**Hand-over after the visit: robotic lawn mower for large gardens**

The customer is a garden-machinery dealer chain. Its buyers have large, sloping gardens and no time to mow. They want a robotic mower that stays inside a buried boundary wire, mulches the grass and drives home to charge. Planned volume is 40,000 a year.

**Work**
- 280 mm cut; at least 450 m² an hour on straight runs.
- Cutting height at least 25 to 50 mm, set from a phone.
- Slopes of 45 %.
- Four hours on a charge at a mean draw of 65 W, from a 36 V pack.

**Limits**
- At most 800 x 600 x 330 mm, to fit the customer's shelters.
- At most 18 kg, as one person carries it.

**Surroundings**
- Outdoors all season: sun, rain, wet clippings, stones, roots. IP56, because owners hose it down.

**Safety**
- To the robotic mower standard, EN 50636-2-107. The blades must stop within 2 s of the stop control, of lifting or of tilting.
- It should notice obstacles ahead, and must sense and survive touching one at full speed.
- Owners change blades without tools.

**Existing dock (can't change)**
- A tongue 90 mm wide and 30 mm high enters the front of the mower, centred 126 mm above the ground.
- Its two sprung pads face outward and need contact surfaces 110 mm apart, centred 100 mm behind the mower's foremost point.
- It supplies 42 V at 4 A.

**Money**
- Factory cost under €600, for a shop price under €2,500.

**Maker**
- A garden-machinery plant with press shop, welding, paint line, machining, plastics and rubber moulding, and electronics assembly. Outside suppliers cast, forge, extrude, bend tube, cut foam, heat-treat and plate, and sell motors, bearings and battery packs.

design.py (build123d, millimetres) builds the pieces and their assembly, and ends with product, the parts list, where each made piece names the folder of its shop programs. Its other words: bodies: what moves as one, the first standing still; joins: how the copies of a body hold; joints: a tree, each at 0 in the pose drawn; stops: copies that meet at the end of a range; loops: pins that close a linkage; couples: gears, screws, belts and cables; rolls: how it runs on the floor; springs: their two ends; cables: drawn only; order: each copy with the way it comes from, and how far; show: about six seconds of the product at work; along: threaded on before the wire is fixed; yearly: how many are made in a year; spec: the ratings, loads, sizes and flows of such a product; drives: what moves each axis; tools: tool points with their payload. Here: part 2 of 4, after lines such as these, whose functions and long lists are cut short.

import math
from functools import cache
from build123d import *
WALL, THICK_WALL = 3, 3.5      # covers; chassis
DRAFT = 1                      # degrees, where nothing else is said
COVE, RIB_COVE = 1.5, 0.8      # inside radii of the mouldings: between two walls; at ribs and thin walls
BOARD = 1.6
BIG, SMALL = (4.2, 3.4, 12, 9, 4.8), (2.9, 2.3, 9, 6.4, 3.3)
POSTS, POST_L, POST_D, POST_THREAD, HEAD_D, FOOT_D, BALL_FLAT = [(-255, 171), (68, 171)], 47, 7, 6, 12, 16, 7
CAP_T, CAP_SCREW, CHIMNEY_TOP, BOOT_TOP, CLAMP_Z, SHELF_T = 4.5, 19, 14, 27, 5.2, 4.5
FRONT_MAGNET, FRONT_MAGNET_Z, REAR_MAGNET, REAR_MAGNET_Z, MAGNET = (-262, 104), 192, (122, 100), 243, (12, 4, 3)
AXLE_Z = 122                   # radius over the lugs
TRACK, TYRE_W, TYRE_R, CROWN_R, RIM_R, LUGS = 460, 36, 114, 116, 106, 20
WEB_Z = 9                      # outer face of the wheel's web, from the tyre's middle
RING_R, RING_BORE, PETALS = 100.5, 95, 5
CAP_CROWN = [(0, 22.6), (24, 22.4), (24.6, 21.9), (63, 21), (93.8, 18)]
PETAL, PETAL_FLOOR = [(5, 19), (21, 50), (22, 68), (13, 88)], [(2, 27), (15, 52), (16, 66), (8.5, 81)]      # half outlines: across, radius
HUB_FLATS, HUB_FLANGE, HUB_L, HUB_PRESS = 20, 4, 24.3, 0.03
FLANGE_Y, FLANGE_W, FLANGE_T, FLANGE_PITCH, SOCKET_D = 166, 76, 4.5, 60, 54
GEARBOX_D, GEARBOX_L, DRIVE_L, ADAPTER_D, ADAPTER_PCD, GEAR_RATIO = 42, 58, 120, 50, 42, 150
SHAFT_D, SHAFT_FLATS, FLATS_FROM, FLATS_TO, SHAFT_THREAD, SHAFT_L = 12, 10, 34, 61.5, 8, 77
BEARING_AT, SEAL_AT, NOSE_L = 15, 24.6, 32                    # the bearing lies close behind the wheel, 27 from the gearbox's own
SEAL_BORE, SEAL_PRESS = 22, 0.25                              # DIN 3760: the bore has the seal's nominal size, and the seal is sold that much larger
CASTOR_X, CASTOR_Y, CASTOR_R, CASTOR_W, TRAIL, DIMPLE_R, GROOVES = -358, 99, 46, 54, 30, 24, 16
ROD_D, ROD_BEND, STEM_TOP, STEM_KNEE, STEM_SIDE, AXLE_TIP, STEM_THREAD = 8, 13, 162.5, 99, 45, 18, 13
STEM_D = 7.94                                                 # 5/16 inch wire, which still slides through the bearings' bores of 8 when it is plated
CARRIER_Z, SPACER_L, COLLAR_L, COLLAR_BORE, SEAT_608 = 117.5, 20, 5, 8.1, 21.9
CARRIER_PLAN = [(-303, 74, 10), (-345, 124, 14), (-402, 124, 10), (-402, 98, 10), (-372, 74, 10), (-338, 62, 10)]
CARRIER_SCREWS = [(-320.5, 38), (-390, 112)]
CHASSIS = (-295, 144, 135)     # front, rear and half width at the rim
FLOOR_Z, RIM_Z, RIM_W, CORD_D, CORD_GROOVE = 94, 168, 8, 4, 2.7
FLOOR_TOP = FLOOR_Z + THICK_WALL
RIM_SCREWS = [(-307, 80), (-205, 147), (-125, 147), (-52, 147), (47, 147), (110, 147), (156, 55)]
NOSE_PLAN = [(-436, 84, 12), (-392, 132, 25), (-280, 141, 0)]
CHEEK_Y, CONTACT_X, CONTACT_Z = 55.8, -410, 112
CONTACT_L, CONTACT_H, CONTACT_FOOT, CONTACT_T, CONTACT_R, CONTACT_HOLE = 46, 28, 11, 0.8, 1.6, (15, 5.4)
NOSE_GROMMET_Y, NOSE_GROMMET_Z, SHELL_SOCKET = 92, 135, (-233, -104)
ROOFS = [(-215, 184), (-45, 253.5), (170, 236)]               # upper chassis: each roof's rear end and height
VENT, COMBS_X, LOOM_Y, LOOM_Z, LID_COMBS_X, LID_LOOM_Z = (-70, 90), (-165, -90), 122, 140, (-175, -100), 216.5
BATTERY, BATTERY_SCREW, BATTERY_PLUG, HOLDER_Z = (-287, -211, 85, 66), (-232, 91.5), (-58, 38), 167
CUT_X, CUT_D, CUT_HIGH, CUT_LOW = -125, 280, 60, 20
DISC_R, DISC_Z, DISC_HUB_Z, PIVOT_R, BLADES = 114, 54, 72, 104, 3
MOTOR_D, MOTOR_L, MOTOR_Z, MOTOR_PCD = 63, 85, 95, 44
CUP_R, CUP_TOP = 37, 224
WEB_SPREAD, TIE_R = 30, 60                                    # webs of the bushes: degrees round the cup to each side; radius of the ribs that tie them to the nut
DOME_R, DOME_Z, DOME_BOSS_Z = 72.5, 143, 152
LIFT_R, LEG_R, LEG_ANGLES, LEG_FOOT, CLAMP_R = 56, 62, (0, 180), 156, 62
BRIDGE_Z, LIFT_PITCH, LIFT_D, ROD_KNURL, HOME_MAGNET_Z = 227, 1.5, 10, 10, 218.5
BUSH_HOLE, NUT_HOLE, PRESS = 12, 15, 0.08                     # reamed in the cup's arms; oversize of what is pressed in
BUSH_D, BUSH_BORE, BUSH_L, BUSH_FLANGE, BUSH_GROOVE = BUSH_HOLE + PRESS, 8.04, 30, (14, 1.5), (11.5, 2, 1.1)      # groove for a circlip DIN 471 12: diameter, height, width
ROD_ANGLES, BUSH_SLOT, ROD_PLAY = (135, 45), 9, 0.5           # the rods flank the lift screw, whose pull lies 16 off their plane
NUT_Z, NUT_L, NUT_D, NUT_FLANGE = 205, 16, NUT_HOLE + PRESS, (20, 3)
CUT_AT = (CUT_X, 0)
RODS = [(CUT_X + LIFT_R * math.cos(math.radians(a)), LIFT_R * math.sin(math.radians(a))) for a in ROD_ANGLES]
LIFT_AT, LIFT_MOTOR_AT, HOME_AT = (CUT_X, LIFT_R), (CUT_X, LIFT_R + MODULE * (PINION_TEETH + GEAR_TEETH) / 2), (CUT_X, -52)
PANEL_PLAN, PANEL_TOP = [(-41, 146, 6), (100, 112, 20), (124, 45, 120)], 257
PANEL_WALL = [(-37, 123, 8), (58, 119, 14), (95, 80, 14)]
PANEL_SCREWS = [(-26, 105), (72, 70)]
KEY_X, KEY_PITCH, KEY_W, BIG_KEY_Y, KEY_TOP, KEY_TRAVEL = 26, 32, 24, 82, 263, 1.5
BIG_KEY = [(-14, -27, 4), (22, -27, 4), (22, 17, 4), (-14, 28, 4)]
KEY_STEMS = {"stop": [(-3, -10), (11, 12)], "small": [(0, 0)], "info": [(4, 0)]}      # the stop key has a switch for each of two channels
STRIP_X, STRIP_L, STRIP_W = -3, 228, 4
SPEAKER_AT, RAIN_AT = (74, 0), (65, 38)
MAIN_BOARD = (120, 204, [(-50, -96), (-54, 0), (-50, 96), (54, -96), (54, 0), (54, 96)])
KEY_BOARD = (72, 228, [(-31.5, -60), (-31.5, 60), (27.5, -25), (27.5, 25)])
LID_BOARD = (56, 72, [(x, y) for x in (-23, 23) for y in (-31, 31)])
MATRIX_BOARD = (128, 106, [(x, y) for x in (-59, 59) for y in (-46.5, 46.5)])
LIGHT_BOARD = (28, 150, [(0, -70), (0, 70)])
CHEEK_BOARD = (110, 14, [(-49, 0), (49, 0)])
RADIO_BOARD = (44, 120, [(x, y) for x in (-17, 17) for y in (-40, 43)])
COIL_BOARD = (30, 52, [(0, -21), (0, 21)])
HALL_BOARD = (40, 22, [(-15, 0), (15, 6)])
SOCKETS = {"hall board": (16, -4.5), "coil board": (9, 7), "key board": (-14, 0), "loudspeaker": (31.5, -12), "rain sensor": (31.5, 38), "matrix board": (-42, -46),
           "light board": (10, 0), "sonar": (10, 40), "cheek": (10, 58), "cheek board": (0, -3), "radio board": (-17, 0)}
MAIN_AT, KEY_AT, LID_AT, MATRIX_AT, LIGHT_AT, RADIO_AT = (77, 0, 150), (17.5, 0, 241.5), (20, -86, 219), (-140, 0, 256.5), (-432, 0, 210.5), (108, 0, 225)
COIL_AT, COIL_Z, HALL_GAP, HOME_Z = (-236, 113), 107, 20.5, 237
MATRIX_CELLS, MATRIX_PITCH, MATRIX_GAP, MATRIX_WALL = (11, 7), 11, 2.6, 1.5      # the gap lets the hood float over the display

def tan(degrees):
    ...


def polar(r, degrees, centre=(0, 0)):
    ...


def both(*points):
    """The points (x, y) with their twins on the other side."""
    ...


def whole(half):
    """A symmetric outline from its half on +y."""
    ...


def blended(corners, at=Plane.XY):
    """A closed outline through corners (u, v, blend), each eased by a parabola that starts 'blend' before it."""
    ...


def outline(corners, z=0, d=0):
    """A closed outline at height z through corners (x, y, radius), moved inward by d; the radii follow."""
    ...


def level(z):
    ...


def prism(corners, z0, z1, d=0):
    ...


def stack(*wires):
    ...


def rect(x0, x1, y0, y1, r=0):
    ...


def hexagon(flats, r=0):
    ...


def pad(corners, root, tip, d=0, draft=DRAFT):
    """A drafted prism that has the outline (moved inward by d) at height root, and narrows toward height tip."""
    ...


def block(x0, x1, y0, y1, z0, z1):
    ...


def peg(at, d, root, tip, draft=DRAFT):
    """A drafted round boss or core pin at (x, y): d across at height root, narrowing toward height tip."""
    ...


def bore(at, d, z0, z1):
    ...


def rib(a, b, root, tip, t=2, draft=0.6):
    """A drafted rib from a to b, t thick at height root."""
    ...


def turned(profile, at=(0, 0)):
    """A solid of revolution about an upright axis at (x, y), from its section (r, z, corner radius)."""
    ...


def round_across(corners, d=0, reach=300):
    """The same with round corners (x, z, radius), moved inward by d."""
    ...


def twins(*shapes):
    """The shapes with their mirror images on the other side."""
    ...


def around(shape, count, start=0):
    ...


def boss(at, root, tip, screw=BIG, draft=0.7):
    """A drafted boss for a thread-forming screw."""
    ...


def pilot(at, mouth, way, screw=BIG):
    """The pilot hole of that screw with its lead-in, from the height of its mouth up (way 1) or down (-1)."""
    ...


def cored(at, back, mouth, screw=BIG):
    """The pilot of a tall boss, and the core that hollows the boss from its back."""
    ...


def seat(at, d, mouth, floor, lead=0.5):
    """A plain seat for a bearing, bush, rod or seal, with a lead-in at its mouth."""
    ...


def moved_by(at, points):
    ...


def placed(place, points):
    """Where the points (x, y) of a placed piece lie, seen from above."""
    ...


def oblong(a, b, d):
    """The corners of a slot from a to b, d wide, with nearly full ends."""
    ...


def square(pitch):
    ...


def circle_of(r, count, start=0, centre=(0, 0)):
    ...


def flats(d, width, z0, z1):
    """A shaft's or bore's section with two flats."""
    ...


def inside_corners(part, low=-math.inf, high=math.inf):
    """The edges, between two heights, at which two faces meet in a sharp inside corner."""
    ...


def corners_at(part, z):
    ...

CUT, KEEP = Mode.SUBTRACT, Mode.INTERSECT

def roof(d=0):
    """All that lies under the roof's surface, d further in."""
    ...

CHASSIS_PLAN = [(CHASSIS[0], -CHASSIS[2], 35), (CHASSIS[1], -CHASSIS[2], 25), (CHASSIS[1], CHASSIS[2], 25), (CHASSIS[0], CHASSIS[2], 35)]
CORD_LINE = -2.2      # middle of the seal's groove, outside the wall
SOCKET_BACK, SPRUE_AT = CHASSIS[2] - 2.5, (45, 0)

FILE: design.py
LEGS = [polar(LEG_R, a, CUT_AT) for a in LEG_ANGLES]
CLAMP_SCREWS = circle_of(CLAMP_R, 8, 22.5, CUT_AT)      # so close that the ring squeezes the bellows between them too
CAP_SCREWS = [(x + dx, y) for x, y in both(*POSTS) for dx in (-CAP_SCREW, CAP_SCREW)]
CONTACT_SCREWS = both(*[(CONTACT_X + s * CONTACT_HOLE[0], CHEEK_Y + CONTACT_HOLE[1]) for s in (-1, 1)])
COILS = [Location((COIL_AT[0], s * COIL_AT[1], COIL_Z), (0, 0, 90 * s)) for s in (-1, 1)] + [Location((0, 0, COIL_Z))]
COIL_SCREWS, MAIN_SCREWS = [spot for place in COILS for spot in placed(place, COIL_BOARD[2])], moved_by(MAIN_AT, MAIN_BOARD[2])
AXLES = [Plane((0, 0, AXLE_Z), x_dir=(-side, 0, 0), z_dir=(0, side, 0)).location for side in (-1, 1)]      # z points outward, y up


def rim_ears(root, tip):
    """Lugs that tie the screws round the rim to the flange."""
    ears = []
    for x, y in both(*RIM_SCREWS):
        way = Vector(0, math.copysign(1, y)) if abs(y) > CHASSIS[2] else Vector(math.copysign(1, x), 0)
        side = Vector(-way.Y, way.X)
        spots = [(Vector(x, y) + way * a + side * b, r) for a, b, r in ((-7, -11, 0), (6, -5.5, 4), (6, 5.5, 4), (-7, 11, 0))]
        ears.append(pad([(p.X, p.Y, r) for p, r in spots], root, tip))
    return ears


@cache
def lower_chassis_blank():
    w, under_rim = FLANGE_W / 2 - 1, RIM_Z - THICK_WALL
    x0, x1, half, _ = BATTERY
    dome = lambda d, foot: turned([(0, foot), (DOME_R + 0.9 - d, foot), (DOME_R - d, DOME_Z - 3 - d * 0.4), (DOME_R - 3 - d * 0.4, DOME_Z - d), (0, DOME_Z - d)], CUT_AT)
    with BuildPart() as tub:
        add(pad(CHASSIS_PLAN, RIM_Z, FLOOR_Z))
        fillet(tub.edges().group_by(Axis.Z)[0], 6)
        add([pad(CHASSIS_PLAN, RIM_Z, RIM_Z - 6, -RIM_W), *rim_ears(RIM_Z, RIM_Z - 4)])
        # Backs of the wheel drives' sockets
        add(twins(stack(*[outline(rect(-w - s, w + s, SOCKET_BACK - 1.8 - s, SOCKET_BACK + 1.25 + s), z) for z, s in ((RIM_Z - 5, 1.35), (AXLE_Z - w + 1.5, 0))])))
        fillet(corners_at(tub.part, RIM_Z - 6), COVE)
        # Nose deck with its ribs and the cheeks that carry the charging contacts
        add(pad(whole(NOSE_PLAN), RIM_Z, under_rim))
        add(twins(rib((-386, 57.5), (CHASSIS[0] + 2, 57.5), under_rim + 1, 135, 2.6), rib((-382, 124), (CHASSIS[0] + 12, 124), under_rim + 1, 135, 2.6)))
        fillet([e for e in corners_at(tub.part, under_rim) if e.length > 80], RIB_COVE)
        add(twins(rib((-435, CHEEK_Y + 1.8), (-384, CHEEK_Y + 1.8), under_rim + 1, CONTACT_Z + 2.5, 3.4, 0.5), rib(CARRIER_SCREWS[0], (CHASSIS[0] + 2, CARRIER_SCREWS[0][1]), under_rim + 1, 131, 2.6)))
        add([boss(at, under_rim + 1, CARRIER_Z + THICK_WALL) for at in both(*CARRIER_SCREWS)] + [boss(at, under_rim + 1, CONTACT_Z, SMALL) for at in CONTACT_SCREWS])
        # Ears with the seats of the four posts
        for x, y in POSTS:
            add(twins(pad([(x - 34, CHASSIS[2] + 5), (x + 34, CHASSIS[2] + 5), (x + 26, y + 15, 10), (x - 26, y + 15, 10)], RIM_Z, RIM_Z - 4),
                      turned([(0, RIM_Z - 11.2), (7, RIM_Z - 11.2, 5), (11.4, RIM_Z - 2), (0, RIM_Z - 2)], (x, y)),
                      *[rib((x + dx, CHASSIS[2] - 2.5), (x + dx, y), RIM_Z - 2, RIM_Z - 14, 2.6) for dx in (0, CAP_SCREW)]))
        add([boss(at, RIM_Z - 2, RIM_Z - 14.5) for at in both(*RIM_SCREWS) + CAP_SCREWS])
        # Ribs under the floor, clear of the guard
        add([rib((x, -122), (x, 122), FLOOR_Z + 1, FLOOR_Z - 8, 2.6) for x in (45, 75, 105)] + [rib((44.5, y), (124, y), FLOOR_Z + 1, FLOOR_Z - 7.5, 2.6) for y in (-100, -50, 0, 50, 100)])
        add(peg(SPRUE_AT, 6.2, FLOOR_Z + 1, FLOOR_Z - 9))
        room = pad(CHASSIS_PLAN, RIM_Z + 1, FLOOR_TOP, THICK_WALL)
        add(room.fillet(2.5, room.edges().group_by(Axis.Z)[0]), mode=CUT)
        add(pad(CHASSIS_PLAN, RIM_Z + 1, RIM_Z - CORD_GROOVE, CORD_LINE - 2.6) - pad(CHASSIS_PLAN, RIM_Z - 4, RIM_Z + 2, CORD_LINE + 2.5), mode=CUT)
        fillet(corners_at(tub.part, RIM_Z - CORD_GROOVE), RIB_COVE)
        # Dome over the bellows, with the feet of the lift
        add(dome(0, FLOOR_Z + 1))
        add([rib(polar(DOME_R - 1, a, CUT_AT), polar(DOME_R + 34, a, CUT_AT), FLOOR_TOP - 1, FLOOR_TOP + 14, 2.6) for a in range(0, 360, 45) if a != 180])
        add([peg(at, 14.5, DOME_Z - 1, DOME_BOSS_Z) for at in RODS + [LIFT_AT]] + [boss(at, DOME_Z - 1, LEG_FOOT) for at in LEGS] + [boss(at, DOME_Z - 1, DOME_Z + 11) for at in CLAMP_SCREWS])
        add([dome(THICK_WALL, FLOOR_Z - 1), peg(CUT_AT, 2 * CUP_R + 12, DOME_Z + 1, DOME_Z - 5, 3)], mode=CUT)
        # Battery bay, and the bosses of holder and boards
        add([rib((x1 + 1.8, 15 - half), (x1 + 1.8, half - 15), FLOOR_TOP - 1, FLOOR_TOP + 14, 2.6), rib((x1 + 1.8, 0), (CUT_X - DOME_R + 1, 0), FLOOR_TOP - 1, FLOOR_TOP + 13, 2.6)])
        add(twins(rib((x0 + 10, half + 1.8), (BATTERY_SCREW[0] - 10, half + 1.8), FLOOR_TOP - 1, FLOOR_TOP + 14, 2.6), rib((CHASSIS[0] + 2.5, 45), (x0 - 0.3, 45), FLOOR_TOP - 1, FLOOR_TOP + 30, 2.6)))
        add([boss(at, FLOOR_TOP - 1, HOLDER_Z) for at in both(BATTERY_SCREW)] + [boss(at, FLOOR_TOP - 1, COIL_Z, SMALL) for at in COIL_SCREWS] + [boss(at, FLOOR_TOP - 1, MAIN_AT[2], SMALL) for at in MAIN_SCREWS])
        add([rib((x, y), (x + math.copysign(14, MAIN_AT[0] - x), y), FLOOR_TOP - 1, MAIN_AT[2] - 14, 2.6) for x, y in MAIN_SCREWS])
        fillet([e for z in (FLOOR_Z, FLOOR_TOP, DOME_Z) for e in corners_at(tub.part, z)], RIB_COVE)      # roots of dome, ribs and bosses
        # Combs that hold the looms along both walls
        add(twins(*[rib((x, LOOM_Y - 6), (x, CHASSIS[2] - 2.7), FLOOR_TOP - 0.2, RIM_Z - 7, 3.2, 0.5) - pad(rect(x - 4, x + 4, LOOM_Y - 2.4, LOOM_Y + 2.4), RIM_Z - 6, LOOM_Z - 2.4, draft=0.5) for x in COMBS_X]))
        # Holes and seats
        holes = [pilot(at, RIM_Z, -1) for at in both(*RIM_SCREWS) + CAP_SCREWS]
        holes += [h for at in both(BATTERY_SCREW) for h in cored(at, FLOOR_Z - 1, HOLDER_Z)] + [h for at in MAIN_SCREWS for h in cored(at, FLOOR_Z - 1, MAIN_AT[2], SMALL)]
        holes += [pilot(at, COIL_Z, -1, SMALL) for at in COIL_SCREWS] + [pilot(at, LEG_FOOT, -1) for at in LEGS] + [pilot(at, DOME_Z - THICK_WALL, 1) for at in CLAMP_SCREWS]
        holes += [h for at in both(*CARRIER_SCREWS) for h in cored(at, RIM_Z + 1, CARRIER_Z + THICK_WALL)] + [h for at in CONTACT_SCREWS for h in cored(at, RIM_Z + 1, CONTACT_Z, (*SMALL[:2], 10, *SMALL[3:]))]
        holes += [seat(at, ROD_D - PRESS, DOME_BOSS_Z, DOME_Z - 1) for at in RODS] + [seat(LIFT_AT, 6.25, DOME_BOSS_Z, DOME_Z - 0.5)]
        holes += [Solid.make_sphere(FOOT_D / 2 + 0.15, Plane((*at, RIM_Z))) for at in both(*POSTS)]
        add(holes, mode=CUT)
    return tub.part


def drive_socket():
    """The tube that carries a wheel drive, with the bosses of its flange; z as on the axle."""
    root, bosses = SOCKET_BACK, square(FLANGE_PITCH)
    with BuildPart() as socket:
        add([peg((0, 0), SOCKET_D + 9.5, root, FLANGE_Y, 0.6), *[boss(at, root, FLANGE_Y) for at in bosses], *around(rib((29, 0), (40, 0), root, FLANGE_Y - 1, 3.2), 4, 45)])
        add([peg((0, 0), SOCKET_D, FLANGE_Y + 1, root - 1, 0.6), *[hole for at in bosses for hole in (pilot(at, FLANGE_Y, -1), peg(at, BIG[1] - 0.2, FLANGE_Y - 5, root + 3, 0.6))]], mode=CUT)
    return socket.part


def socket_core():
    return peg((0, 0), GEARBOX_D + 3, SOCKET_BACK + 4, SOCKET_BACK - 6, 0.6)


def nose_pins():
    return [Solid.make_cylinder(6, 220, Plane((CHASSIS[0] + 7, y, NOSE_GROMMET_Z), z_dir=(-1, 0, 0))) for y in (-NOSE_GROMMET_Y, NOSE_GROMMET_Y)]


def make_lower_chassis():
    with BuildPart() as tub:
        add(lower_chassis_blank())
        add([*[axle * socket_core() for axle in AXLES], *nose_pins()], mode=CUT)
        add([axle * drive_socket() for axle in AXLES])
        reach = FLANGE_W / 2 - 2      # the roots of both sockets, which bear the wheels' load
        fillet([e for e in inside_corners(tub.part, AXLE_Z - reach, AXLE_Z + reach) if abs((e @ 0.5).X) < reach and SOCKET_BACK < abs((e @ 0.5).Y) < CHASSIS[2] + 0.2], RIB_COVE)
    return tub.part


# The boards in the lid hang face down; each Hall board has its sensor under a magnet of the shell.
HALLS = [Location((*at, FRONT_MAGNET_Z - HALL_GAP), (180, 0, 0)) for at in both(FRONT_MAGNET)]
HALLS += [Location((*at, REAR_MAGNET_Z - HALL_GAP), (180, 0, math.copysign(90, at[1]))) for at in both(REAR_MAGNET)]
LID_PLACE = Location(LID_AT, (180, 0, 0))
LID_SCREWS = [(at, place.position.Z) for place, board in [*[(hall, HALL_BOARD) for hall in HALLS], (LID_PLACE, LID_BOARD)] for at in placed(place, board[2])]
MATRIX_SCREWS, DISPLAY_HOLE = moved_by(MATRIX_AT, MATRIX_BOARD[2]), moved_by(MATRIX_AT, [SOCKETS["matrix board"]])[0]
KEY_SPOTS = [(KEY_X, y) for y in (-BIG_KEY_Y, -KEY_PITCH, 0, KEY_PITCH, BIG_KEY_Y)]


def make_upper_chassis():
    (x0, z0), (x1, z1), (x2, z2) = ROOFS
    steps = [(-320, 150), (-320, z0), (x0 - 4, z0, 2), (x0, z1, 6), (x1 - 1, z1, 5.5), (x1, z2, 1.5), (x2, z2), (x2, 150)]
    form = lambda d, foot: pad(CHASSIS_PLAN, foot, 260, 2.3 + d - (RIM_Z - foot) * tan(1.5), 1.5) & round_across(steps, d)
    radio, (hx, hy) = moved_by(RADIO_AT, RADIO_BOARD[2]), DISPLAY_HOLE
    with BuildPart() as lid:
        add([form(0, RIM_Z + 1), pad(CHASSIS_PLAN, RIM_Z, RIM_Z + 4, -RIM_W), *rim_ears(RIM_Z, RIM_Z + 4)])
        add(pad(CHASSIS_PLAN, RIM_Z + 1, RIM_Z - 3, THICK_WALL + 0.3, 2))      # spigot
        add(form(THICK_WALL, RIM_Z - 4), mode=CUT)
        fillet(inside_corners(lid.part, RIM_Z + 4), COVE)
        add([rib((x, -129.5), (x, 129.5), z2 - 2, z2 - 16, 2.6) for x in (-12, 52)])
        fillet(inside_corners(lid.part, RIM_Z + 5), RIB_COVE)
        add([rib((x, -127), (x, -72), z1 - 2, z1 - 16, 2.6) for x in LID_COMBS_X])
        comb_foot = LID_LOOM_Z - 13      # combs that hold the lid's own loom along its left wall
        add([rib((x, -129.5), (x, 8 - LOOM_Y), z1 - 3, comb_foot, 3.2, 0.5) - pad(rect(x - 4, x + 4, -LOOM_Y - 1.7, 1.7 - LOOM_Y), comb_foot - 1, LID_LOOM_Z + 1.6, draft=0.5) for x in LID_COMBS_X])
        add([boss(at, (z0 if at[0] < x0 else z2) - 2, z, SMALL) for at, z in LID_SCREWS] + [boss(at, z2 - 2, RADIO_AT[2], SMALL) for at in radio])
        add([boss(at, z1 - 2, MATRIX_AT[2], SMALL) for at in MATRIX_SCREWS])
        add([peg((x + 9, y), 4, z2 - 1, KEY_AT[2]) for x, y in KEY_SPOTS[::2]])      # posts under the keys
        holes = [bore(at, BIG[4], RIM_Z - 1, RIM_Z + 5) for at in both(*RIM_SCREWS)] + [bore(at, BIG[4], z2 - 5, z2 + 1) for at in both(*PANEL_SCREWS)]
        holes += [pilot(at, z, 1, SMALL) for at, z in LID_SCREWS] + [pilot(at, RADIO_AT[2], 1, SMALL) for at in radio] + [peg(at, SMALL[4] + 0.2, MATRIX_AT[2] + 1, z1 - 5, 0.5) for at in MATRIX_SCREWS]
        holes += [peg(at, 12.1, z + 1, z - 5, 0.5) for at, z in ((SHELL_SOCKET, z0), (VENT, z1))]
        holes += [pad(rect(-5, 23, -42, 42, 4), z2 + 1, z2 - 5), pad(rect(hx - 8, hx + 8, hy - 4, hy + 4, 1.5), z1 + 1, z1 - 5)]
        add(holes, mode=CUT)
    return lid.part


def make_cord_seal():
    with BuildPart() as cord:
        path = outline(CHASSIS_PLAN, 0, CORD_LINE)
        add(Solid.sweep(Face(Wire.make_circle(CORD_D / 2, Plane(path @ 0, z_dir=path % 0))), path))
    return cord.part


def make_grommet():      # for a 4 mm cable and a 12 mm hole in a 3.5 mm wall, whose outer face is z = 0; drawn unsqueezed
    with BuildPart() as grommet:
        add(turned([(2, 1.4), (7.4, 1.4), (7.8, -0.2), (6.55, -0.2), (6.55, 0.2 - THICK_WALL), (7.2, 0.2 - THICK_WALL), (5.5, -THICK_WALL - 2.5), (2, -THICK_WALL - 2.5)]))
    return grommet.part


def make_vent():      # membrane vent for a 12 mm hole, with the groove of its O-ring
    with BuildPart() as vent:
        add(turned([(0, 4.5), (8.7, 4.5, 1.5), (8.7, 0), (7.95, 0), (7.95, 1.1), (6, 1.1), (6, -THICK_WALL - 0.1), (6.4, -THICK_WALL - 0.1), (5.4, -7), (4, -7), (4, 2), (0, 2)]))
    return vent.part


def make_shell_socket():      # sealed 4-way socket for a 12 mm hole, with the groove of its O-ring
    with BuildPart() as socket:
        add(turned([(0, 3.5), (3.6, 3.5), (3.6, 12), (4.6, 12), (4.6, 11.2), (5, 10.4), (4.6, 10.4), (4.6, 3.5), (8.7, 3.5, 1), (8.7, 0), (7.95, 0), (7.95, 1.1), (6, 1.1),
                    (6, -THICK_WALL - 0.1), (6.4, -THICK_WALL - 0.1), (5.4, -7), (0, -7)]))
    return socket.part


def make_shell_plug():      # on the shell's lead; the origin is that of its socket
    with BuildPart() as plug:
        add(turned([(0, 3.6), (3.55, 3.6), (3.55, 12), (5.05, 12), (5.05, 10.35), (4.65, 10.35), (4.65, 8.5), (5.9, 8.5), (5.9, 22), (3.2, 32), (0, 32)]))
    return plug.part


def make_charging_contact():
    """An angle of spring bronze: the blade lines the cheek of the mouth, the foot is screwed under it."""
    t, r = CONTACT_T, CONTACT_R
    with BuildPart() as contact:
        with BuildSketch(Plane.YZ):
            add(Face(outline([(-t, CONTACT_H), (-t, -t, r + t), (CONTACT_FOOT, -t), (CONTACT_FOOT, 0), (0, 0, r), (0, CONTACT_H)])))
        extrude(amount=CONTACT_L / 2, both=True)
        fillet(contact.edges().filter_by(Axis.Y).group_by(Axis.Z)[-1] + contact.edges().filter_by(Axis.Z).group_by(Axis.Y)[-1], 3)
        add([bore((s * CONTACT_HOLE[0], CONTACT_HOLE[1]), SMALL[4], -2, 1) for s in (-1, 1)], mode=CUT)
    return contact.part


def make_battery():      # twenty 21700 cells at a pitch of 22.5, nested in rows of seven, six and seven, with the protection board at one end
    (x0, x1, half, height), (y, z) = BATTERY, BATTERY_PLUG
    with BuildPart() as pack:
        add(prism(rect(x0, x1, -half, half, 6), 0, height))
        fillet(pack.edges().filter_by(Plane.XY), 3)
        add(block(x1 - 1, x1 + 8, y - 7, y + 7, z - 9, z + 9))      # socket
    return pack.part

PAD_PLAN, PAD_T = rect(BATTERY_SCREW[0] - 22, BATTERY_SCREW[0] + 14, 12 - BATTERY[2], BATTERY[2] - 12, 5), 5


def make_battery_pad():      # drawn unsqueezed
    with BuildPart() as foam:
        add(prism(PAD_PLAN, 0, PAD_T))
    return foam.part


def make_battery_holder():      # a ribbed strap over the pack
    (x, y), top = BATTERY_SCREW, HOLDER_Z + WALL
    with BuildPart() as holder:
        add(pad([(x - 24, 14 - y, 6), (x - 7, -y - 6, 5), (x + 7, -y - 6, 5), (x + 16, 14 - y, 6), (x + 16, y - 14, 6), (x + 7, y + 6, 5), (x - 7, y + 6, 5), (x - 24, y - 14, 6)], HOLDER_Z, top))
        add([rib((x + dx, reach - y), (x + dx, y - reach), top - 1, top + 7, 2.2) for dx, reach in ((-17, 12), (-6, 0), (6, 0))])
        add([bore(at, BIG[4], HOLDER_Z - 1, top + 1) for at in both(BATTERY_SCREW)], mode=CUT)
    return holder.part


# ---------------------------------------------------------------- control panel and display
KEY_FLANGE, MAT_Z, MAT_T = PANEL_TOP - WALL, KEY_AT[2] + BOARD, 1.5
MAT_TOP, MAT_PLAN = MAT_Z + MAT_T, rect(7, 53.5, -114.2, 114.2, 4)
MAT_RIM, MAT_GROOVE = (-0.65, 0.95), (-0.5, 0.8)      # edges of the mat's rim, and of the groove that squeezes it
MAT_BOSSES, DRAIN_X, DRAIN_Z = moved_by(KEY_AT, KEY_BOARD[2][2:]), 30, MAT_TOP + 3.1
MAT_FLOOR, SWITCH_H = DRAIN_Z + 0.3, 3.8      # the well's floor lies above the sills of its drains
DOME_TOP, KEY_STOP = MAT_FLOOR + 4, MAT_FLOOR + 1.4
KEY_PLANS = {"small": rect(-KEY_W / 2, KEY_W / 2, -KEY_W / 2, KEY_W / 2, 3), "info": BIG_KEY, "stop": [(x, -y, r) for x, y, r in BIG_KEY]}
GASKET_EDGES, GASKET_T = (-1.6, 4), 2      # outside and inside the sealing wall
KEY_KINDS = ["stop", "small", "small", "small", "info"]
SWITCHES = [spot for kind, at in zip(KEY_KINDS, KEY_SPOTS) for spot in moved_by(at, KEY_STEMS[kind])]


@cache
def panel_blank():
    plan, wall, seat_z = whole(PANEL_PLAN), whole(PANEL_WALL), ROOFS[2][1]
    board = moved_by(KEY_AT, KEY_BOARD[2])
    with BuildPart() as panel:
        add(pad(plan, PANEL_TOP - 6, PANEL_TOP, draft=3))
        add(pad(plan, PANEL_TOP - 7, KEY_FLANGE, 2.2, 3), mode=CUT)
        # Sealing wall, the well of the keys with the groove for the mat, loudspeaker seat and bosses
        sealing = panel.part + (pad(wall, KEY_FLANGE + 1, seat_z + 0.7 * GASKET_T, draft=0.6) - pad(wall, seat_z, KEY_FLANGE + 2, 2.2, 0.6))
        well = panel.part + (pad(MAT_PLAN, KEY_FLANGE + 1, MAT_TOP, -1.7, 0.6) - pad(MAT_PLAN, MAT_Z, KEY_FLANGE + 2, 1.9, 0.6))
        add([walled.fillet(RIB_COVE - 0.1, corners_at(walled, KEY_FLANGE)) for walled in (sealing, well)])
        add(prism(MAT_PLAN, MAT_TOP - 1, MAT_TOP + 2.4, MAT_GROOVE[0]) - prism(MAT_PLAN, MAT_TOP - 2, MAT_TOP + 3, MAT_GROOVE[1]), mode=CUT)
        add(twins(pad(rect(DRAIN_X - 4, DRAIN_X + 4, 115.3, 119), KEY_FLANGE + 1, DRAIN_Z - 1.5), *[peg((x, 49.5), 3, KEY_FLANGE + 1, KEY_STOP) for x in (14, 46)]))
        add([boss(at, KEY_FLANGE + 1, seat_z) for at in both(*PANEL_SCREWS)] + [boss(at, KEY_FLANGE + 1, MAT_Z, SMALL) for at in board])
        add(peg(SPEAKER_AT, 31.4, KEY_FLANGE + 1, KEY_FLANGE - 3) - seat(SPEAKER_AT, 28.1, KEY_FLANGE - 3, KEY_FLANGE + 2))
        add([pilot(at, seat_z, 1, (*BIG[:2], KEY_FLANGE - seat_z)) for at in both(*PANEL_SCREWS)] + [pilot(at, MAT_Z, 1, SMALL) for at in board], mode=CUT)
        # Openings of the keys, the light strip, the rain sensor and the loudspeaker
        add([prism(KEY_PLANS[kind], KEY_FLANGE - 0.5, PANEL_TOP + 1).moved(Location((*at, 0))) for kind, at in zip(KEY_KINDS, KEY_SPOTS)], mode=CUT)
        add([prism(rect(STRIP_X - STRIP_W / 2, STRIP_X + STRIP_W / 2, -STRIP_L / 2, STRIP_L / 2, 1), KEY_FLANGE - 0.5, PANEL_TOP + 1, -0.1), bore(RAIN_AT, 7, KEY_FLANGE - 0.5, PANEL_TOP + 1)], mode=CUT)
        for x in (SPEAKER_AT[0] - 9, SPEAKER_AT[0]):
            add([block(x - 0.8, x + 0.8, -48, 28, PANEL_TOP - 0.8, PANEL_TOP + 1), block(x - 0.8, x + 0.8, -8, 8, KEY_FLANGE - 0.5, PANEL_TOP)], mode=CUT)
    return panel.part


def drain_pins():
    """They form the two gutters that lead rain out of the keys' well, through the sealing wall."""
    section = lambda y, d: Plane.XZ.offset(-y) * outline(rect(DRAIN_X - 2.5, DRAIN_X + 2.5, DRAIN_Z, KEY_FLANGE + 0.1), 0, -d)
    return twins(stack(section(111, 0), section(200, 89 * tan(DRAFT))))


def make_panel():
    with BuildPart() as panel:
        add(panel_blank())
        add(drain_pins(), mode=CUT)
    return panel.part


def key(kind):
    """A key cap: it slides in the panel, hangs on its flange, stands on a dome of the mat, and ends its stroke on the key frame."""
    plan, foot = KEY_PLANS[kind], KEY_STOP + KEY_TRAVEL
    hollow = [(x, y, r + COVE) for x, y, r in plan]
    with BuildPart() as cap:
        add(stack(outline(plan, KEY_FLANGE, 0.2), outline(plan, PANEL_TOP + 2, 0.26), outline(plan, KEY_TOP, 2.4)))
        add([prism(plan, KEY_FLANGE - 1.5, KEY_FLANGE, -1.5), pad(plan, KEY_FLANGE - 1, foot, 0.2)])
        add(stack(outline(hollow, foot - 1, 1.6), outline(hollow, PANEL_TOP + 1.4, 1.9), outline(hollow, KEY_TOP - 1.8, 3.2)), mode=CUT)
        add([peg(at, 3.6, KEY_TOP - 1, DOME_TOP - 0.3) for at in KEY_STEMS[kind]])
        fillet(inside_corners(cap.part, PANEL_TOP) + corners_at(cap.part, KEY_FLANGE - 1.5), RIB_COVE)
    return cap.part


def make_stop_key():
    return key("stop")


def make_info_key():
    return key("info")


def make_small_key():
    return key("small")


def make_key_mat():
    """Floor of the keys' well: it plugs the well, its rim plugs into the panel's groove, and it grips the two bosses that pass it; drawn unsqueezed."""
    plunger = MAT_Z + SWITCH_H + 0.5
    with BuildPart() as mat:
        add(prism(MAT_PLAN, MAT_Z, MAT_TOP + 2, MAT_RIM[0]))
        add(prism(MAT_PLAN, MAT_TOP, MAT_TOP + 3, MAT_RIM[1]), mode=CUT)
        add([prism(MAT_PLAN, MAT_Z + 1, MAT_FLOOR, 1.75), *[turned([(0, MAT_Z + 1), (7.8, MAT_Z + 1), (7.8, MAT_FLOOR), (4, DOME_TOP), (0, DOME_TOP)], at) for at in SWITCHES]])
        add([turned([(0, MAT_Z - 1), (6.6, MAT_Z - 1), (6.6, MAT_FLOOR - 0.3), (3.5, DOME_TOP - 1), (2.5, DOME_TOP - 1), (2.4, plunger), (0, plunger)], at) for at in SWITCHES], mode=CUT)
        add([bore(at, SMALL[3] - 0.5, MAT_Z - 1, MAT_FLOOR + 1) for at in MAT_BOSSES], mode=CUT)
    return mat.part


def make_key_frame():      # holds the mat down on the board, and ends the keys' stroke; each hole drains to a gutter along its rear edge
    (x0, _, _), (x1, _, _), (_, y, _), _ = MAT_PLAN
    with BuildPart() as frame:
        add(pad(rect(x0, x1 - 2, 1.5 - y, y - 1.5, 4), KEY_STOP - 1.5, KEY_STOP, 2.3))
        add([bore(at, 17, MAT_Z, KEY_STOP + 1) for at in SWITCHES] + [prism(oblong(at, (x1, at[1]), 8), MAT_Z, KEY_STOP + 1) for at in MAT_BOSSES], mode=CUT)
        add([block(x, x1, y - 1.5, y + 1.5, MAT_Z, KEY_STOP + 1) for x, y in SWITCHES], mode=CUT)
    return frame.part


def make_light_strip():
    plan = rect(-STRIP_W / 2, STRIP_W / 2, -STRIP_L / 2, STRIP_L / 2, 1)
    with BuildPart() as strip:
        add([pad(plan, KEY_FLANGE, PANEL_TOP + 0.2, 0.02, 0.6), prism(plan, KEY_FLANGE - 1.5, KEY_FLANGE, -2)])
    return strip.part


def make_panel_gasket():      # drawn unsqueezed
    with BuildPart() as gasket:
        for d, mode in zip(GASKET_EDGES, (Mode.ADD, CUT)):
            add(prism(whole(PANEL_WALL), 0, GASKET_T, d), mode=mode)
    return gasket.part


def make_loudspeaker():      # 28 mm, 8 ohm; its rim is z = 0
    with BuildPart() as speaker:
        add(turned([(0, -1.6), (12.5, -0.4), (12.5, 0), (14, 0), (14, -2.5), (8, -3.2), (8, -5), (0, -5)]))
    return speaker.part


def make_rain_sensor():
    with BuildPart() as sensor:
        add(turned([(0, WALL + 0.3), (3.1, WALL + 0.3), (3.5, WALL - 0.1), (3.5, 0), (5, 0), (5, -4), (0, -4)]))
    return sensor.part


MATRIX_SPOTS = [((i - (MATRIX_CELLS[0] - 1) / 2) * MATRIX_PITCH, (j - (MATRIX_CELLS[1] - 1) / 2) * MATRIX_PITCH) for i in range(MATRIX_CELLS[0]) for j in range(MATRIX_CELLS[1])]
MATRIX_PLAN = rect(*[centre + s * (size / 2 + 2.6) for centre, size in zip(MATRIX_AT, MATRIX_BOARD[:2]) for s in (-1, 1)], 5)
MATRIX_TOP = WALL / 2 + MATRIX_GAP      # under the roof's surface
BAFFLE_HOLE = SMALL[3] + 1              # round the cover's bosses, with room for the shrinkage of both


def make_matrix_baffle():      # one cell for each LED, up to the cover
    (long, wide), cell, foot = (n * MATRIX_PITCH / 2 + 1 for n in MATRIX_CELLS), MATRIX_PITCH / 2 - 0.6, MATRIX_AT[2] + BOARD
    with BuildPart() as baffle:
        add(pad(rect(MATRIX_AT[0] - long, MATRIX_AT[0] + long, -wide, wide, 2.4), foot, 285, draft=0.6))
        add(roof(MATRIX_TOP + MATRIX_WALL + 0.1), mode=KEEP)
        for x, y in MATRIX_SCREWS:
            add([peg((x, y), BAFFLE_HOLE + 3.4, foot, foot + 3), rib((x, y), (x, math.copysign(wide - 0.8, y)), foot, foot + 2.5, 1.6)])
        add([pad(rect(x - cell, x + cell, y - cell, y + cell, RIB_COVE + 0.3), 282, foot - 1, draft=0.6) for x, y in moved_by(MATRIX_AT, MATRIX_SPOTS)], mode=CUT)
        add([peg(at, BAFFLE_HOLE, foot + 4, foot - 1) for at in MATRIX_SCREWS], mode=CUT)
    return baffle.part


def make_matrix_cover():      # follows the hood, stands on a gasket, and is screwed from inside the lid
    foot, board = ROOFS[1][1] + 0.7 * GASKET_T, MATRIX_AT[2] + BOARD
    with BuildPart() as room:
        add(pad(MATRIX_PLAN, foot - 1, 285, 1.7, 0.6))
        add(roof(MATRIX_TOP + MATRIX_WALL), mode=KEEP)
        add([boss(at, 285, board, SMALL) for at in MATRIX_SCREWS], mode=CUT)
    with BuildPart() as cover:
        add(pad(MATRIX_PLAN, foot, 285, draft=0.6))
        add(roof(MATRIX_TOP), mode=KEEP)
        add(room.part, mode=CUT)
        fillet(inside_corners(cover.part), RIB_COVE)
        add([pilot(at, board, 1, SMALL) for at in MATRIX_SCREWS], mode=CUT)
    return cover.part


MATRIX_GASKET = (-1.4, 3.2)      # outside and inside the cover's rim


def make_matrix_gasket():      # drawn unsqueezed
    with BuildPart() as gasket:
        for d, mode in zip(MATRIX_GASKET, (Mode.ADD, CUT)):
            add(prism(MATRIX_PLAN, 0, GASKET_T, d), mode=mode)
    return gasket.part


def bare_board(sizes):
    long, wide, holes = sizes
    with BuildPart() as board:
        with BuildSketch():
            RectangleRounded(long, wide, 2)
            with Locations(holes):
                Circle(SMALL[4] / 2, mode=CUT)
        extrude(amount=BOARD)
    return board.part


def make_main_board():
    return bare_board(MAIN_BOARD)


def make_key_board():
    return bare_board(KEY_BOARD)


def make_lid_board():
    return bare_board(LID_BOARD)


def make_matrix_board():
    return bare_board(MATRIX_BOARD)


def make_light_board():
    return bare_board(LIGHT_BOARD)


def make_cheek_board():
    return bare_board(CHEEK_BOARD)


def make_radio_board():
    return bare_board(RADIO_BOARD)


def make_coil_board():
    return bare_board(COIL_BOARD)


def make_hall_board():
    return bare_board(HALL_BOARD)


# ---------------------------------------------------------------- drive wheels; z points outward from the tyre's middle
O = (0, 0)
HUB_Z = FLANGE_Y + FLATS_FROM - TRACK / 2      # inner face of the drive hub
NUT_SEAT = HUB_Z + FLATS_TO - FLATS_FROM       # the nut draws its washer onto the shaft's shoulder, not onto the wheel
CAP_PEGS, HOOK_AT, HOOK_W = [polar(46, a) for a in (54, 198)], 61, 9


def make_wheel():
    w, web, inner = TYRE_W / 2, WEB_Z - THICK_WALL, RIM_R - 4.2
    with BuildPart() as wheel:
        add(turned([(6.3, NUT_SEAT), (12.5, NUT_SEAT), (13, WEB_Z), (inner - 0.2, WEB_Z), (inner, w), (RIM_R - 0.3, w), (RIM_R, 0), (RIM_R - 0.3, -w), (inner + 0.9, -w), (inner + 0.4, web),
                    (16, web), (15.6, NUT_SEAT - 3), (14.6, NUT_SEAT - 5), (14.2, HUB_Z + HUB_FLANGE), (6.3, HUB_Z + HUB_FLANGE)]))
        add(around(rib((13.5, 0), (inner + 2, 0), web + 1, -w + 3, 2.6), 2 * PETALS))
        add(turned([(60, web + 1), (60.3, -w + 6), (62.1, -w + 6), (62.4, web + 1)]))
        add(pad(hexagon(HUB_FLATS + 0.12, 1), HUB_Z + HUB_FLANGE - 1, NUT_SEAT - 3.2, draft=0.5), mode=CUT)
        add(around(pad(rect(RING_BORE - 0.3, RING_BORE + 3.2, -5.5, 5.5), WEB_Z + 1, web - 0.5, draft=0.5), PETALS, HOOK_AT) + [peg(at, 4.3, WEB_Z + 1, web - 1) for at in CAP_PEGS], mode=CUT)
    return wheel.part


def make_tyre():
    """Tread moulded onto the wheel: two rows of lugs, one half a pitch behind the other."""
    w = TYRE_W / 2
    tooth = lambda z, s: blended([(RIM_R + 1, -0.6), (TYRE_R, -3.4 + s), (AXLE_Z - s, -1.1 + s / 3), (AXLE_Z - s, 1.1 - s / 3), (TYRE_R, 3.4 - s), (RIM_R + 1, 0.6)], level(z))
    with BuildPart() as tyre:
        add(turned([(RIM_R - 0.3, -w), (TYRE_R - 1.5, -w), (TYRE_R - 0.3, -w + 3.5), (CROWN_R - 0.8, -w + 5), (CROWN_R, 0), (CROWN_R - 0.8, w - 5), (TYRE_R - 0.3, w - 3.5), (TYRE_R - 1.5, w), (RIM_R - 0.3, w), (RIM_R, 0)]))
        add(around(stack(tooth(0, 0), tooth(w + 0.9, 0.45)), LUGS) + around(stack(tooth(0, 0), tooth(-w - 0.9, 0.45)), LUGS, 180 / LUGS))
    return tyre.part


def petal(top, floor, d=0):
    plan = lambda half: [(s * x, y, 4 if k else 1.5) for s, order in ((1, 1), (-1, -1)) for k, (x, y) in list(enumerate(half))[::order]]
    return stack(outline(plan(PETAL_FLOOR), floor, -d), outline(plan(PETAL), top, -d))


def make_wheel_cap():
    edge = CAP_CROWN[-1][0]
    crown = lambda d, more: turned([*[(r, z - d) for r, z in CAP_CROWN if not d or not 24 < r < 25], *more])
    with BuildPart() as cap:
        add(crown(0, [(edge, 15.8), (edge + 3, 15.8), (edge + 3, 13.6), (edge - 2.4, 13.6), (edge - 2.5, 14.8), (edge - 2.8, 15.5), (edge - 3.6, 15.9), (63, 18.6), (0, 20.2)]))
        inside = crown(1.2, [(edge, 0), (0, 0)])
        add([wall & inside for wall in around(petal(23, WEB_Z, 2.2), PETALS)])
        add([peg(at, 4, 20, WEB_Z - 2.5) for at in CAP_PEGS])
        fillet(inside_corners(cap.part, 16, 21), RIB_COVE)
        add(around(petal(23, WEB_Z - 0.01), PETALS), mode=CUT)
        add(around(block(edge + 0.2, edge + 5, -6, 6, 12, 17), PETALS, HOOK_AT), mode=CUT)      # room for the ring's hooks
    return cap.part


def make_cap_ring():
    """Holds the cap's rim down, and hooks through the wheel's web."""
    web, r = WEB_Z - THICK_WALL, RING_BORE
    section = [(r, 15.8), (r - 0.15, web - 0.1), (r - 0.85, web - 0.1), (r - 0.85, web - 0.8), (r + 0.4, web - 3.4), (r + 1.1, web - 3.4), (r + 1.5, 15.8)]
    with BuildPart() as rim:
        add(turned([(r, 15.8), (r + 0.1, 18.2), (r + 0.7, 18.8), (RING_R - 1, 18.8), (RING_R - 0.1, 17.9), (RING_R, 13), (RING_R - 2.4, 13), (RING_R - 2.6, 15.8)]))
        add(around(turned(section) & pad(rect(r - 5, r + 5, -HOOK_W / 2, HOOK_W / 2), 16, 0, draft=3), PETALS, HOOK_AT))
    return rim.part


def make_drive_hub():      # pressed on as far as the end of the shaft's flats, at z = 0
    with BuildPart() as hub:
        add([peg(O, 40, HUB_FLANGE, 0, 3), pad(hexagon(HUB_FLATS, 1), HUB_FLANGE, HUB_L, draft=0.6)])
        add(flats(SHAFT_D + 0.1, SHAFT_FLATS - HUB_PRESS, -1, HUB_L + 1), mode=CUT)
    return hub.part


# ---------------------------------------------------------------- wheel drives; z = 0 is the gearbox's face
GEARBOX_SCREWS = circle_of(ADAPTER_PCD / 2, 4, 45)


def ring_groove(face, way):
    """For an O-ring 56 x 2, sunk up (way 1) or down from the height of a face."""
    return turned([(27.6, face - way), (27.7, face + 1.5 * way), (30.4, face + 1.5 * way), (30.5, face - way)])


def make_motor_flange():
    w = FLANGE_W / 2
    with BuildPart() as flange:
        add(pad(rect(-w, w, -w, w, 6), 0, FLANGE_T))
        add(turned([(0, 1), (17.3, 1), (16.9, SEAL_AT), (14.2, SEAL_AT + 1.5), (14, NOSE_L), (0, NOSE_L)]))
        add(turned([(ADAPTER_D / 2 + 0.1, 1), (ADAPTER_D / 2 + 0.2, -3), (SOCKET_D / 2 - 0.6, -3), (SOCKET_D / 2 - 0.15, -2), (SOCKET_D / 2 - 0.1, 1)]))      # spigot
        add(around(stack(outline(rect(15, w - 2, -1.3, 1.3), FLANGE_T - 1), outline(rect(15, 16.6, -1, 1), SEAL_AT - 2)), 4))
        fillet(inside_corners(flange.part, FLANGE_T, SEAL_AT), RIB_COVE + 0.2)
        add([peg(at, 7.5, FLANGE_T + 3, FLANGE_T) for at in GEARBOX_SCREWS], mode=CUT)      # flats for the screws' heads
        add([peg(O, 29.6, 0, BEARING_AT), seat(O, 27.9, BEARING_AT, BEARING_AT + 8), peg(O, 20.2, BEARING_AT + 7, SEAL_AT + 1), seat(O, SEAL_BORE, NOSE_L, SEAL_AT)], mode=CUT)
        add([ring_groove(0, 1), *[bore(at, 7.4, -0.5, 0.75) for at in GEARBOX_SCREWS]], mode=CUT)      # an O-ring 5 x 1 round each screw
        add([peg(at, 4.5, FLANGE_T + 5, -0.5, 0.5) for at in GEARBOX_SCREWS] + [peg(at, BIG[4] + 0.1, FLANGE_T + 1, -1, 0.5) for at in square(FLANGE_PITCH)], mode=CUT)
    return flange.part


def make_drive_case():
    r, joint = GEARBOX_D / 2, -GEARBOX_L
    with BuildPart() as case:
        add(turned([(6.05, -0.5), (10, -0.5), (10, 0), (ADAPTER_D / 2 - 0.5, 0), (ADAPTER_D / 2, -0.5), (ADAPTER_D / 2, -9), (r, -9), (r, joint + 6), (r - 1.5, joint + 6), (r - 1.5, joint), (r, joint),
                    (r, -DRIVE_L + 10), (r - 1, -DRIVE_L + 10), (r - 1, -DRIVE_L, 2), (0, -DRIVE_L), (0, -DRIVE_L + 4), (2.55, -DRIVE_L + 4), (2.55, -DRIVE_L + 12), (10.5, -DRIVE_L + 12),
                    (10.5, joint - 6), (2.55, joint - 6), (2.55, joint + 6), (16.5, joint + 6), (16.5, -16), (6.05, -16)]))
        add([bore(at, 4, -8.5, 1) for at in GEARBOX_SCREWS], mode=CUT)
    return case.part


def make_drive_rotor():      # with the first sun gear
    joint = -GEARBOX_L
    with BuildPart() as rotor:
        add(turned([(0, -DRIVE_L + 4.2), (2.5, -DRIVE_L + 4.2), (2.5, -DRIVE_L + 12.2), (10, -DRIVE_L + 12.2), (10, joint - 6.2), (2.5, joint - 6.2), (2.5, joint + 6.2), (4, joint + 6.2), (4, joint + 14), (0, joint + 14)]))
    return rotor.part


def make_drive_output():      # planet carriers and output shaft
    joint, r = -GEARBOX_L, SHAFT_THREAD / 2
    with BuildPart() as output:
        add(turned([(4.5, joint + 6.2), (16, joint + 6.2), (16, -16.2), (SHAFT_D / 2, -16.2), (SHAFT_D / 2, FLATS_FROM), (0, FLATS_FROM), (0, joint + 14.5), (4.5, joint + 14.5)]))
        add([flats(SHAFT_D, SHAFT_FLATS, FLATS_FROM, FLATS_TO), turned([(0, FLATS_TO), (r, FLATS_TO), (r, SHAFT_L - 1), (r - 1, SHAFT_L), (0, SHAFT_L)])])
    return output.part


def make_shaft_seal():      # 12 x 22 x 7 with a dust lip, which is at z = 0; drawn unsqueezed
    r = (SEAL_BORE + SEAL_PRESS) / 2
    with BuildPart() as seal:
        add(turned([(6, 0.3), (7.5, 0), (10.6, 0), (r, 0.7), (r, 6.3), (10.6, 7), (9.7, 7), (9.6, 2), (8.1, 2), (8.4, 6), (7.6, 6.6), (5.7, 5), (7.4, 2), (6, 0.8)]))
    return seal.part


# ---------------------------------------------------------------- castors
STEM_PATH = [(0, 0, STEM_TOP), (0, 0, STEM_KNEE), (TRAIL, STEM_SIDE, STEM_KNEE), (TRAIL, STEM_SIDE, CASTOR_R), (TRAIL, -AXLE_TIP, CASTOR_R)]
DIMPLES = circle_of(DIMPLE_R, 3, 90)
SIDE_Z = CASTOR_W / 2


def make_castor_stem():
    with BuildPart() as stem:
        with BuildLine() as path:
            FilletPolyline(*STEM_PATH, radius=ROD_BEND)
        with BuildSketch(level(STEM_TOP)):
            Circle(STEM_D / 2)
        sweep(path=path.line)
    return stem.part


def barrel(d, way):
    """One half of a castor wheel, or with d its inside; way: the side of z = 0 that it lies on."""
    r, h = CASTOR_R - d, (SIDE_Z - d) * way
    spot = lambda x, z: Vector(x, 0, z)
    edges = [Edge.make_line(spot(0, 0), spot(r, 0)), Edge.make_bezier(spot(r, 0), spot(r - 0.4, 0.5 * h), spot(r - 3, 0.72 * h)),
             Edge.make_bezier(spot(r - 3, 0.72 * h), spot(r - 5.4, 0.92 * h), spot(r - 12, 0.94 * h)), Edge.make_line(spot(r - 12, 0.94 * h), spot(15, h)),
             Edge.make_line(spot(15, h), spot(0, h)), Edge.make_line(spot(0, h), spot(0, 0))]
    return Solid.revolve(Face(Wire(edges)), 360, Axis.Z)


def tread(way):
    groove = stack(*[blended([(r, -0.7), (r + 4, -3), (r + 4, 3), (r, 0.7)], level(z * way)) for r, z in ((CASTOR_R - 0.7, -1), (CASTOR_R - 1.7, 10), (CASTOR_R - 4.2, 20), (CASTOR_R - 5.2, 24))])
    return around(groove, GROOVES, 180 / GROOVES)


def make_castor_wheel():
    """The half that carries both bearings."""
    far = -SIDE_Z + 14 + SPACER_L
    with BuildPart() as half:
        add(barrel(0, -1))
        add(turned([(0, -1), (CASTOR_R - 2.15, -1), (CASTOR_R - 2.3, 2.5), (0, 2.5)]))      # spigot
        add([barrel(THICK_WALL, -1), turned([(0, 0), (CASTOR_R - THICK_WALL, 0), (CASTOR_R - THICK_WALL + 0.1, 3), (0, 3)])], mode=CUT)
        add([peg(O, 28, -SIDE_Z + 2, far), *[boss(at, -SIDE_Z + 3, 8, SMALL) for at in DIMPLES]])
        add(around(rib((13, 0), (DIMPLE_R - 1.5, 0), -SIDE_Z + 3, 0, 2), 3, 90))
        add([seat(O, SEAT_608, -SIDE_Z, -SIDE_Z + 7), seat(O, SEAT_608, far, far - 7), peg(O, 20, far, -SIDE_Z + 6, 0.6), *[hole for at in DIMPLES for hole in cored(at, -SIDE_Z - 1, 8, SMALL)], *tread(-1)], mode=CUT)
    return half.part


def make_castor_cover():
    """The half with the three dimples, in which its screws sit."""
    with BuildPart() as half:
        add(barrel(0, 1))
        add([barrel(WALL, 1), peg(O, 2 * CASTOR_R - 4, -0.5, 3)], mode=CUT)
        add([peg(at, 11.8, SIDE_Z - 2, 8) for at in DIMPLES])
        add([*[turned([(1.7, 7), (1.7, 11), (3.2, 11), (3.6, SIDE_Z - 4), (5.2, SIDE_Z), (0, SIDE_Z), (0, 7)], at) for at in DIMPLES], *tread(1)], mode=CUT)
    return half.part


def make_stem_collar():      # bonded to the stem just where the bend begins, which backs it
    r = COLLAR_BORE / 2
    with BuildPart() as collar:
        add(turned([(r, 0), (6, 0), (6, COLLAR_L - 0.3), (5.7, COLLAR_L), (r, COLLAR_L)]))
    return collar.part


def make_castor_carrier():
    top, high = CARRIER_Z + THICK_WALL, CARRIER_Z + 14 + SPACER_L
    with BuildPart() as carrier:
        add(pad(whole(CARRIER_PLAN), CARRIER_Z, top))
        for x, y in both((CASTOR_X, CASTOR_Y)):
            add(peg((x, y), 28.4, top - 1, high))
            for a in (-45, 20, 205):
                gusset = stack(outline(rect(12.5, 27, -1.4, 1.4), top - 1), outline(rect(12.5, 14.4, -1, 1), high - 8))
                add(gusset.rotate(Axis.Z, math.copysign(1, y) * a).moved(Location((x, y, 0))))
            add([seat((x, y), SEAT_608, CARRIER_Z, CARRIER_Z + 7), seat((x, y), SEAT_608, high, high - 7), peg((x, y), 20.4, CARRIER_Z + 1, high, 1.2)], mode=CUT)
        add([rib((x, -48), (x, 48), top - 1, top + 8, 2.6) for x in (-333, -308)])
        fillet(corners_at(carrier.part, top), RIB_COVE)
        add([peg(at, BIG[4] + 0.1, top + 1, CARRIER_Z - 1, 0.5) for at in both(*CARRIER_SCREWS)], mode=CUT)
    return carrier.part


# ---------------------------------------------------------------- cutter, on its own axis and at its heights in the mower
CUP_FLOOR = MOTOR_Z - THICK_WALL
BELLOWS_TOP = DOME_Z - THICK_WALL
MOTOR_SCREWS = circle_of(MOTOR_PCD / 2, 4, 45)
PIVOTS = circle_of(PIVOT_R, BLADES, 60)
DISC_HUB_TOP = DISC_HUB_Z + 2 * WALL + HUB_FLANGE
from_cutter = lambda at: (at[0] - CUT_X, at[1])
BUSH_FOOT, NUT_FOOT = CUP_TOP - BUSH_L + sum(BUSH_GROOVE[1:]), NUT_Z + NUT_FLANGE[1]
CUP_HOLES = [*[(from_cutter(at), BUSH_HOLE, CUP_TOP - BUSH_FLANGE[1], BUSH_FOOT) for at in RODS], (from_cutter(LIFT_AT), NUT_HOLE, CUP_TOP, NUT_FOOT)]      # place, diameter, top, foot


def make_cutter_case():      # z = 0 is the motor's face
    r = MOTOR_D / 2
    with BuildPart() as case:
        add(turned([(6.05, -3), (12.5, -3), (13, -2.5), (13, 0), (r - 0.5, 0), (r, 0.5), (r, 14), (r - 1, 14), (r - 1, MOTOR_L - 14), (r, MOTOR_L - 14), (r, MOTOR_L, 3), (0, MOTOR_L), (0, MOTOR_L - 3),
                    (6.05, MOTOR_L - 3), (6.05, MOTOR_L - 14), (17, MOTOR_L - 14), (17, 14), (6.05, 14)]))
        add([bore(at, 4, -1, 11.5) for at in MOTOR_SCREWS], mode=CUT)
    return case.part


def make_cutter_rotor():
    shoulder, end = DISC_HUB_TOP - MOTOR_Z, DISC_HUB_Z + 0.5 - MOTOR_Z
    with BuildPart() as rotor:
        add(turned([(0, shoulder), (6, shoulder), (6, 14.1), (16.5, 14.1), (16.5, MOTOR_L - 14.1), (6, MOTOR_L - 14.1), (6, MOTOR_L - 4), (0, MOTOR_L - 4)]))
        add([flats(10, 8, end, shoulder), turned([(0, end), (4, end), (4, end - 14), (3.2, end - 15), (0, end - 15)])])
    return rotor.part


def make_motor_cup():
    rods, home, magnet_foot = [from_cutter(at) for at in RODS], from_cutter(HOME_AT), HOME_MAGNET_Z - 2.5
    top_r, plate = CUP_R + (CUP_TOP - CUP_FLOOR) * tan(0.6), CUP_TOP - WALL
    with BuildPart() as cup:
        add(turned([(13.1, CUP_FLOOR), (CUP_R, CUP_FLOOR, 1.5), (top_r, plate), (top_r + 3, plate), (top_r + 3.1, CUP_TOP), (13.1, CUP_TOP)]))
        for turn, reach, wide, foot in ((90, LIFT_R, 21, NUT_FOOT), (270, -home[1], 17, magnet_foot)):
            arm = [peg((reach, 0), wide, CUP_TOP, foot), rib((top_r - 2, 0), (reach - wide / 2 + 1.5, 0), CUP_TOP - 1, foot + 1, 2.6)]
            add([part.rotate(Axis.Z, turn) for part in arm])
        add(pad(whole([(top_r - 1.5, 12), (-home[1], 7.5)]), CUP_TOP, plate).rotate(Axis.Z, 270))
        # A knock on the guard twists the bushes' bosses: each stands on two splayed webs, and a deck and a rib tie it to the nut's
        deck = [polar(top_r - 1, a) for a in (0, 20, 40, 60, 85)] + [polar(LIFT_R + 4, 50), polar(LIFT_R + 8.5, 43), (LIFT_R + 9, 0)]
        arm = [peg((LIFT_R, 0), 18.6, CUP_TOP, BUSH_FOOT), *twins(rib(polar(top_r - 1.8, WEB_SPREAD), (LIFT_R, 0), CUP_TOP - 1, BUSH_FOOT + 1, THICK_WALL))]
        add([part.rotate(Axis.Z, turn) for part in arm for turn in ROD_ANGLES])
        add([pad(whole(deck), CUP_TOP, plate).rotate(Axis.Z, 90), *[rib(polar(TIE_R, a), polar(TIE_R, 90), CUP_TOP - 1, NUT_FOOT + 1, WALL) for a in ROD_ANGLES]])
        add(turned([(0, CUP_TOP), (top_r - WALL, CUP_TOP), (CUP_R - WALL, MOTOR_Z, 1), (0, MOTOR_Z)]), mode=CUT)
        fillet(inside_corners(cup.part), RIB_COVE)
        add(boss(home, magnet_foot + 1, HOME_MAGNET_Z - 11, SMALL))
        add(peg(O, 2 * (top_r - WALL) + 0.2, CUP_TOP + 0.1, CUP_TOP - 4, 2), mode=CUT)
        add([bore(at, BUSH_FLANGE[0] + 0.4, CUP_TOP + 1, CUP_TOP - BUSH_FLANGE[1]) for at in rods] + [bore(*hole) for hole in CUP_HOLES], mode=CUT)
        add([seat(home, MAGNET[0] + 0.3, CUP_TOP, HOME_MAGNET_Z), pilot(home, HOME_MAGNET_Z, -1, SMALL)], mode=CUT)
        add([ring_groove(MOTOR_Z, -1), *[peg(at, 4.5, MOTOR_Z + 1, CUP_FLOOR - 1, 0.5) for at in MOTOR_SCREWS]], mode=CUT)
    return cup.part


BELLOWS_FOLDS, BELLOWS_R, BELLOWS_T = 5, (CUP_R + 3.5, CUP_R + 12.5), 1.5

def bellows_line():
    """The inside of the bellows, from its foot to its top."""
    z0, z1 = CUP_FLOOR + 2, BELLOWS_TOP - 5
    return [(BELLOWS_R[k % 2], z0 + (z1 - z0) * k / (2 * BELLOWS_FOLDS)) for k in range(2 * BELLOWS_FOLDS + 1)]


def make_bellows():      # its two flanges are drawn unsqueezed
    line, r = bellows_line(), BELLOWS_R[0]
    outside = [(x + BELLOWS_T * 2.2, z) for x, z in line]
    with BuildPart() as bellows:
        add(turned([(32, CUP_FLOOR - 2), (r + BELLOWS_T * 2.2, CUP_FLOOR - 2), *outside, (outside[-1][0], BELLOWS_TOP - 2.25), (57, BELLOWS_TOP - 2.25), (57, BELLOWS_TOP + 0.3), (r, BELLOWS_TOP + 0.3),
                    *line[::-1], (r, CUP_FLOOR + 0.4), (32, CUP_FLOOR + 0.4)]))
    return bellows.part


def make_bellows_ring():
    with BuildPart() as clamp:
        add(turned([(53.4, BELLOWS_TOP - 4), (67.3, BELLOWS_TOP - 4), (67.5, BELLOWS_TOP), (57.6, BELLOWS_TOP), (57.5, BELLOWS_TOP - 2), (53.5, BELLOWS_TOP - 2)]))
        add([peg(from_cutter(at), BIG[4] + 0.1, BELLOWS_TOP + 1, BELLOWS_TOP - 5, 0.5) for at in CLAMP_SCREWS], mode=CUT)
    return clamp.part
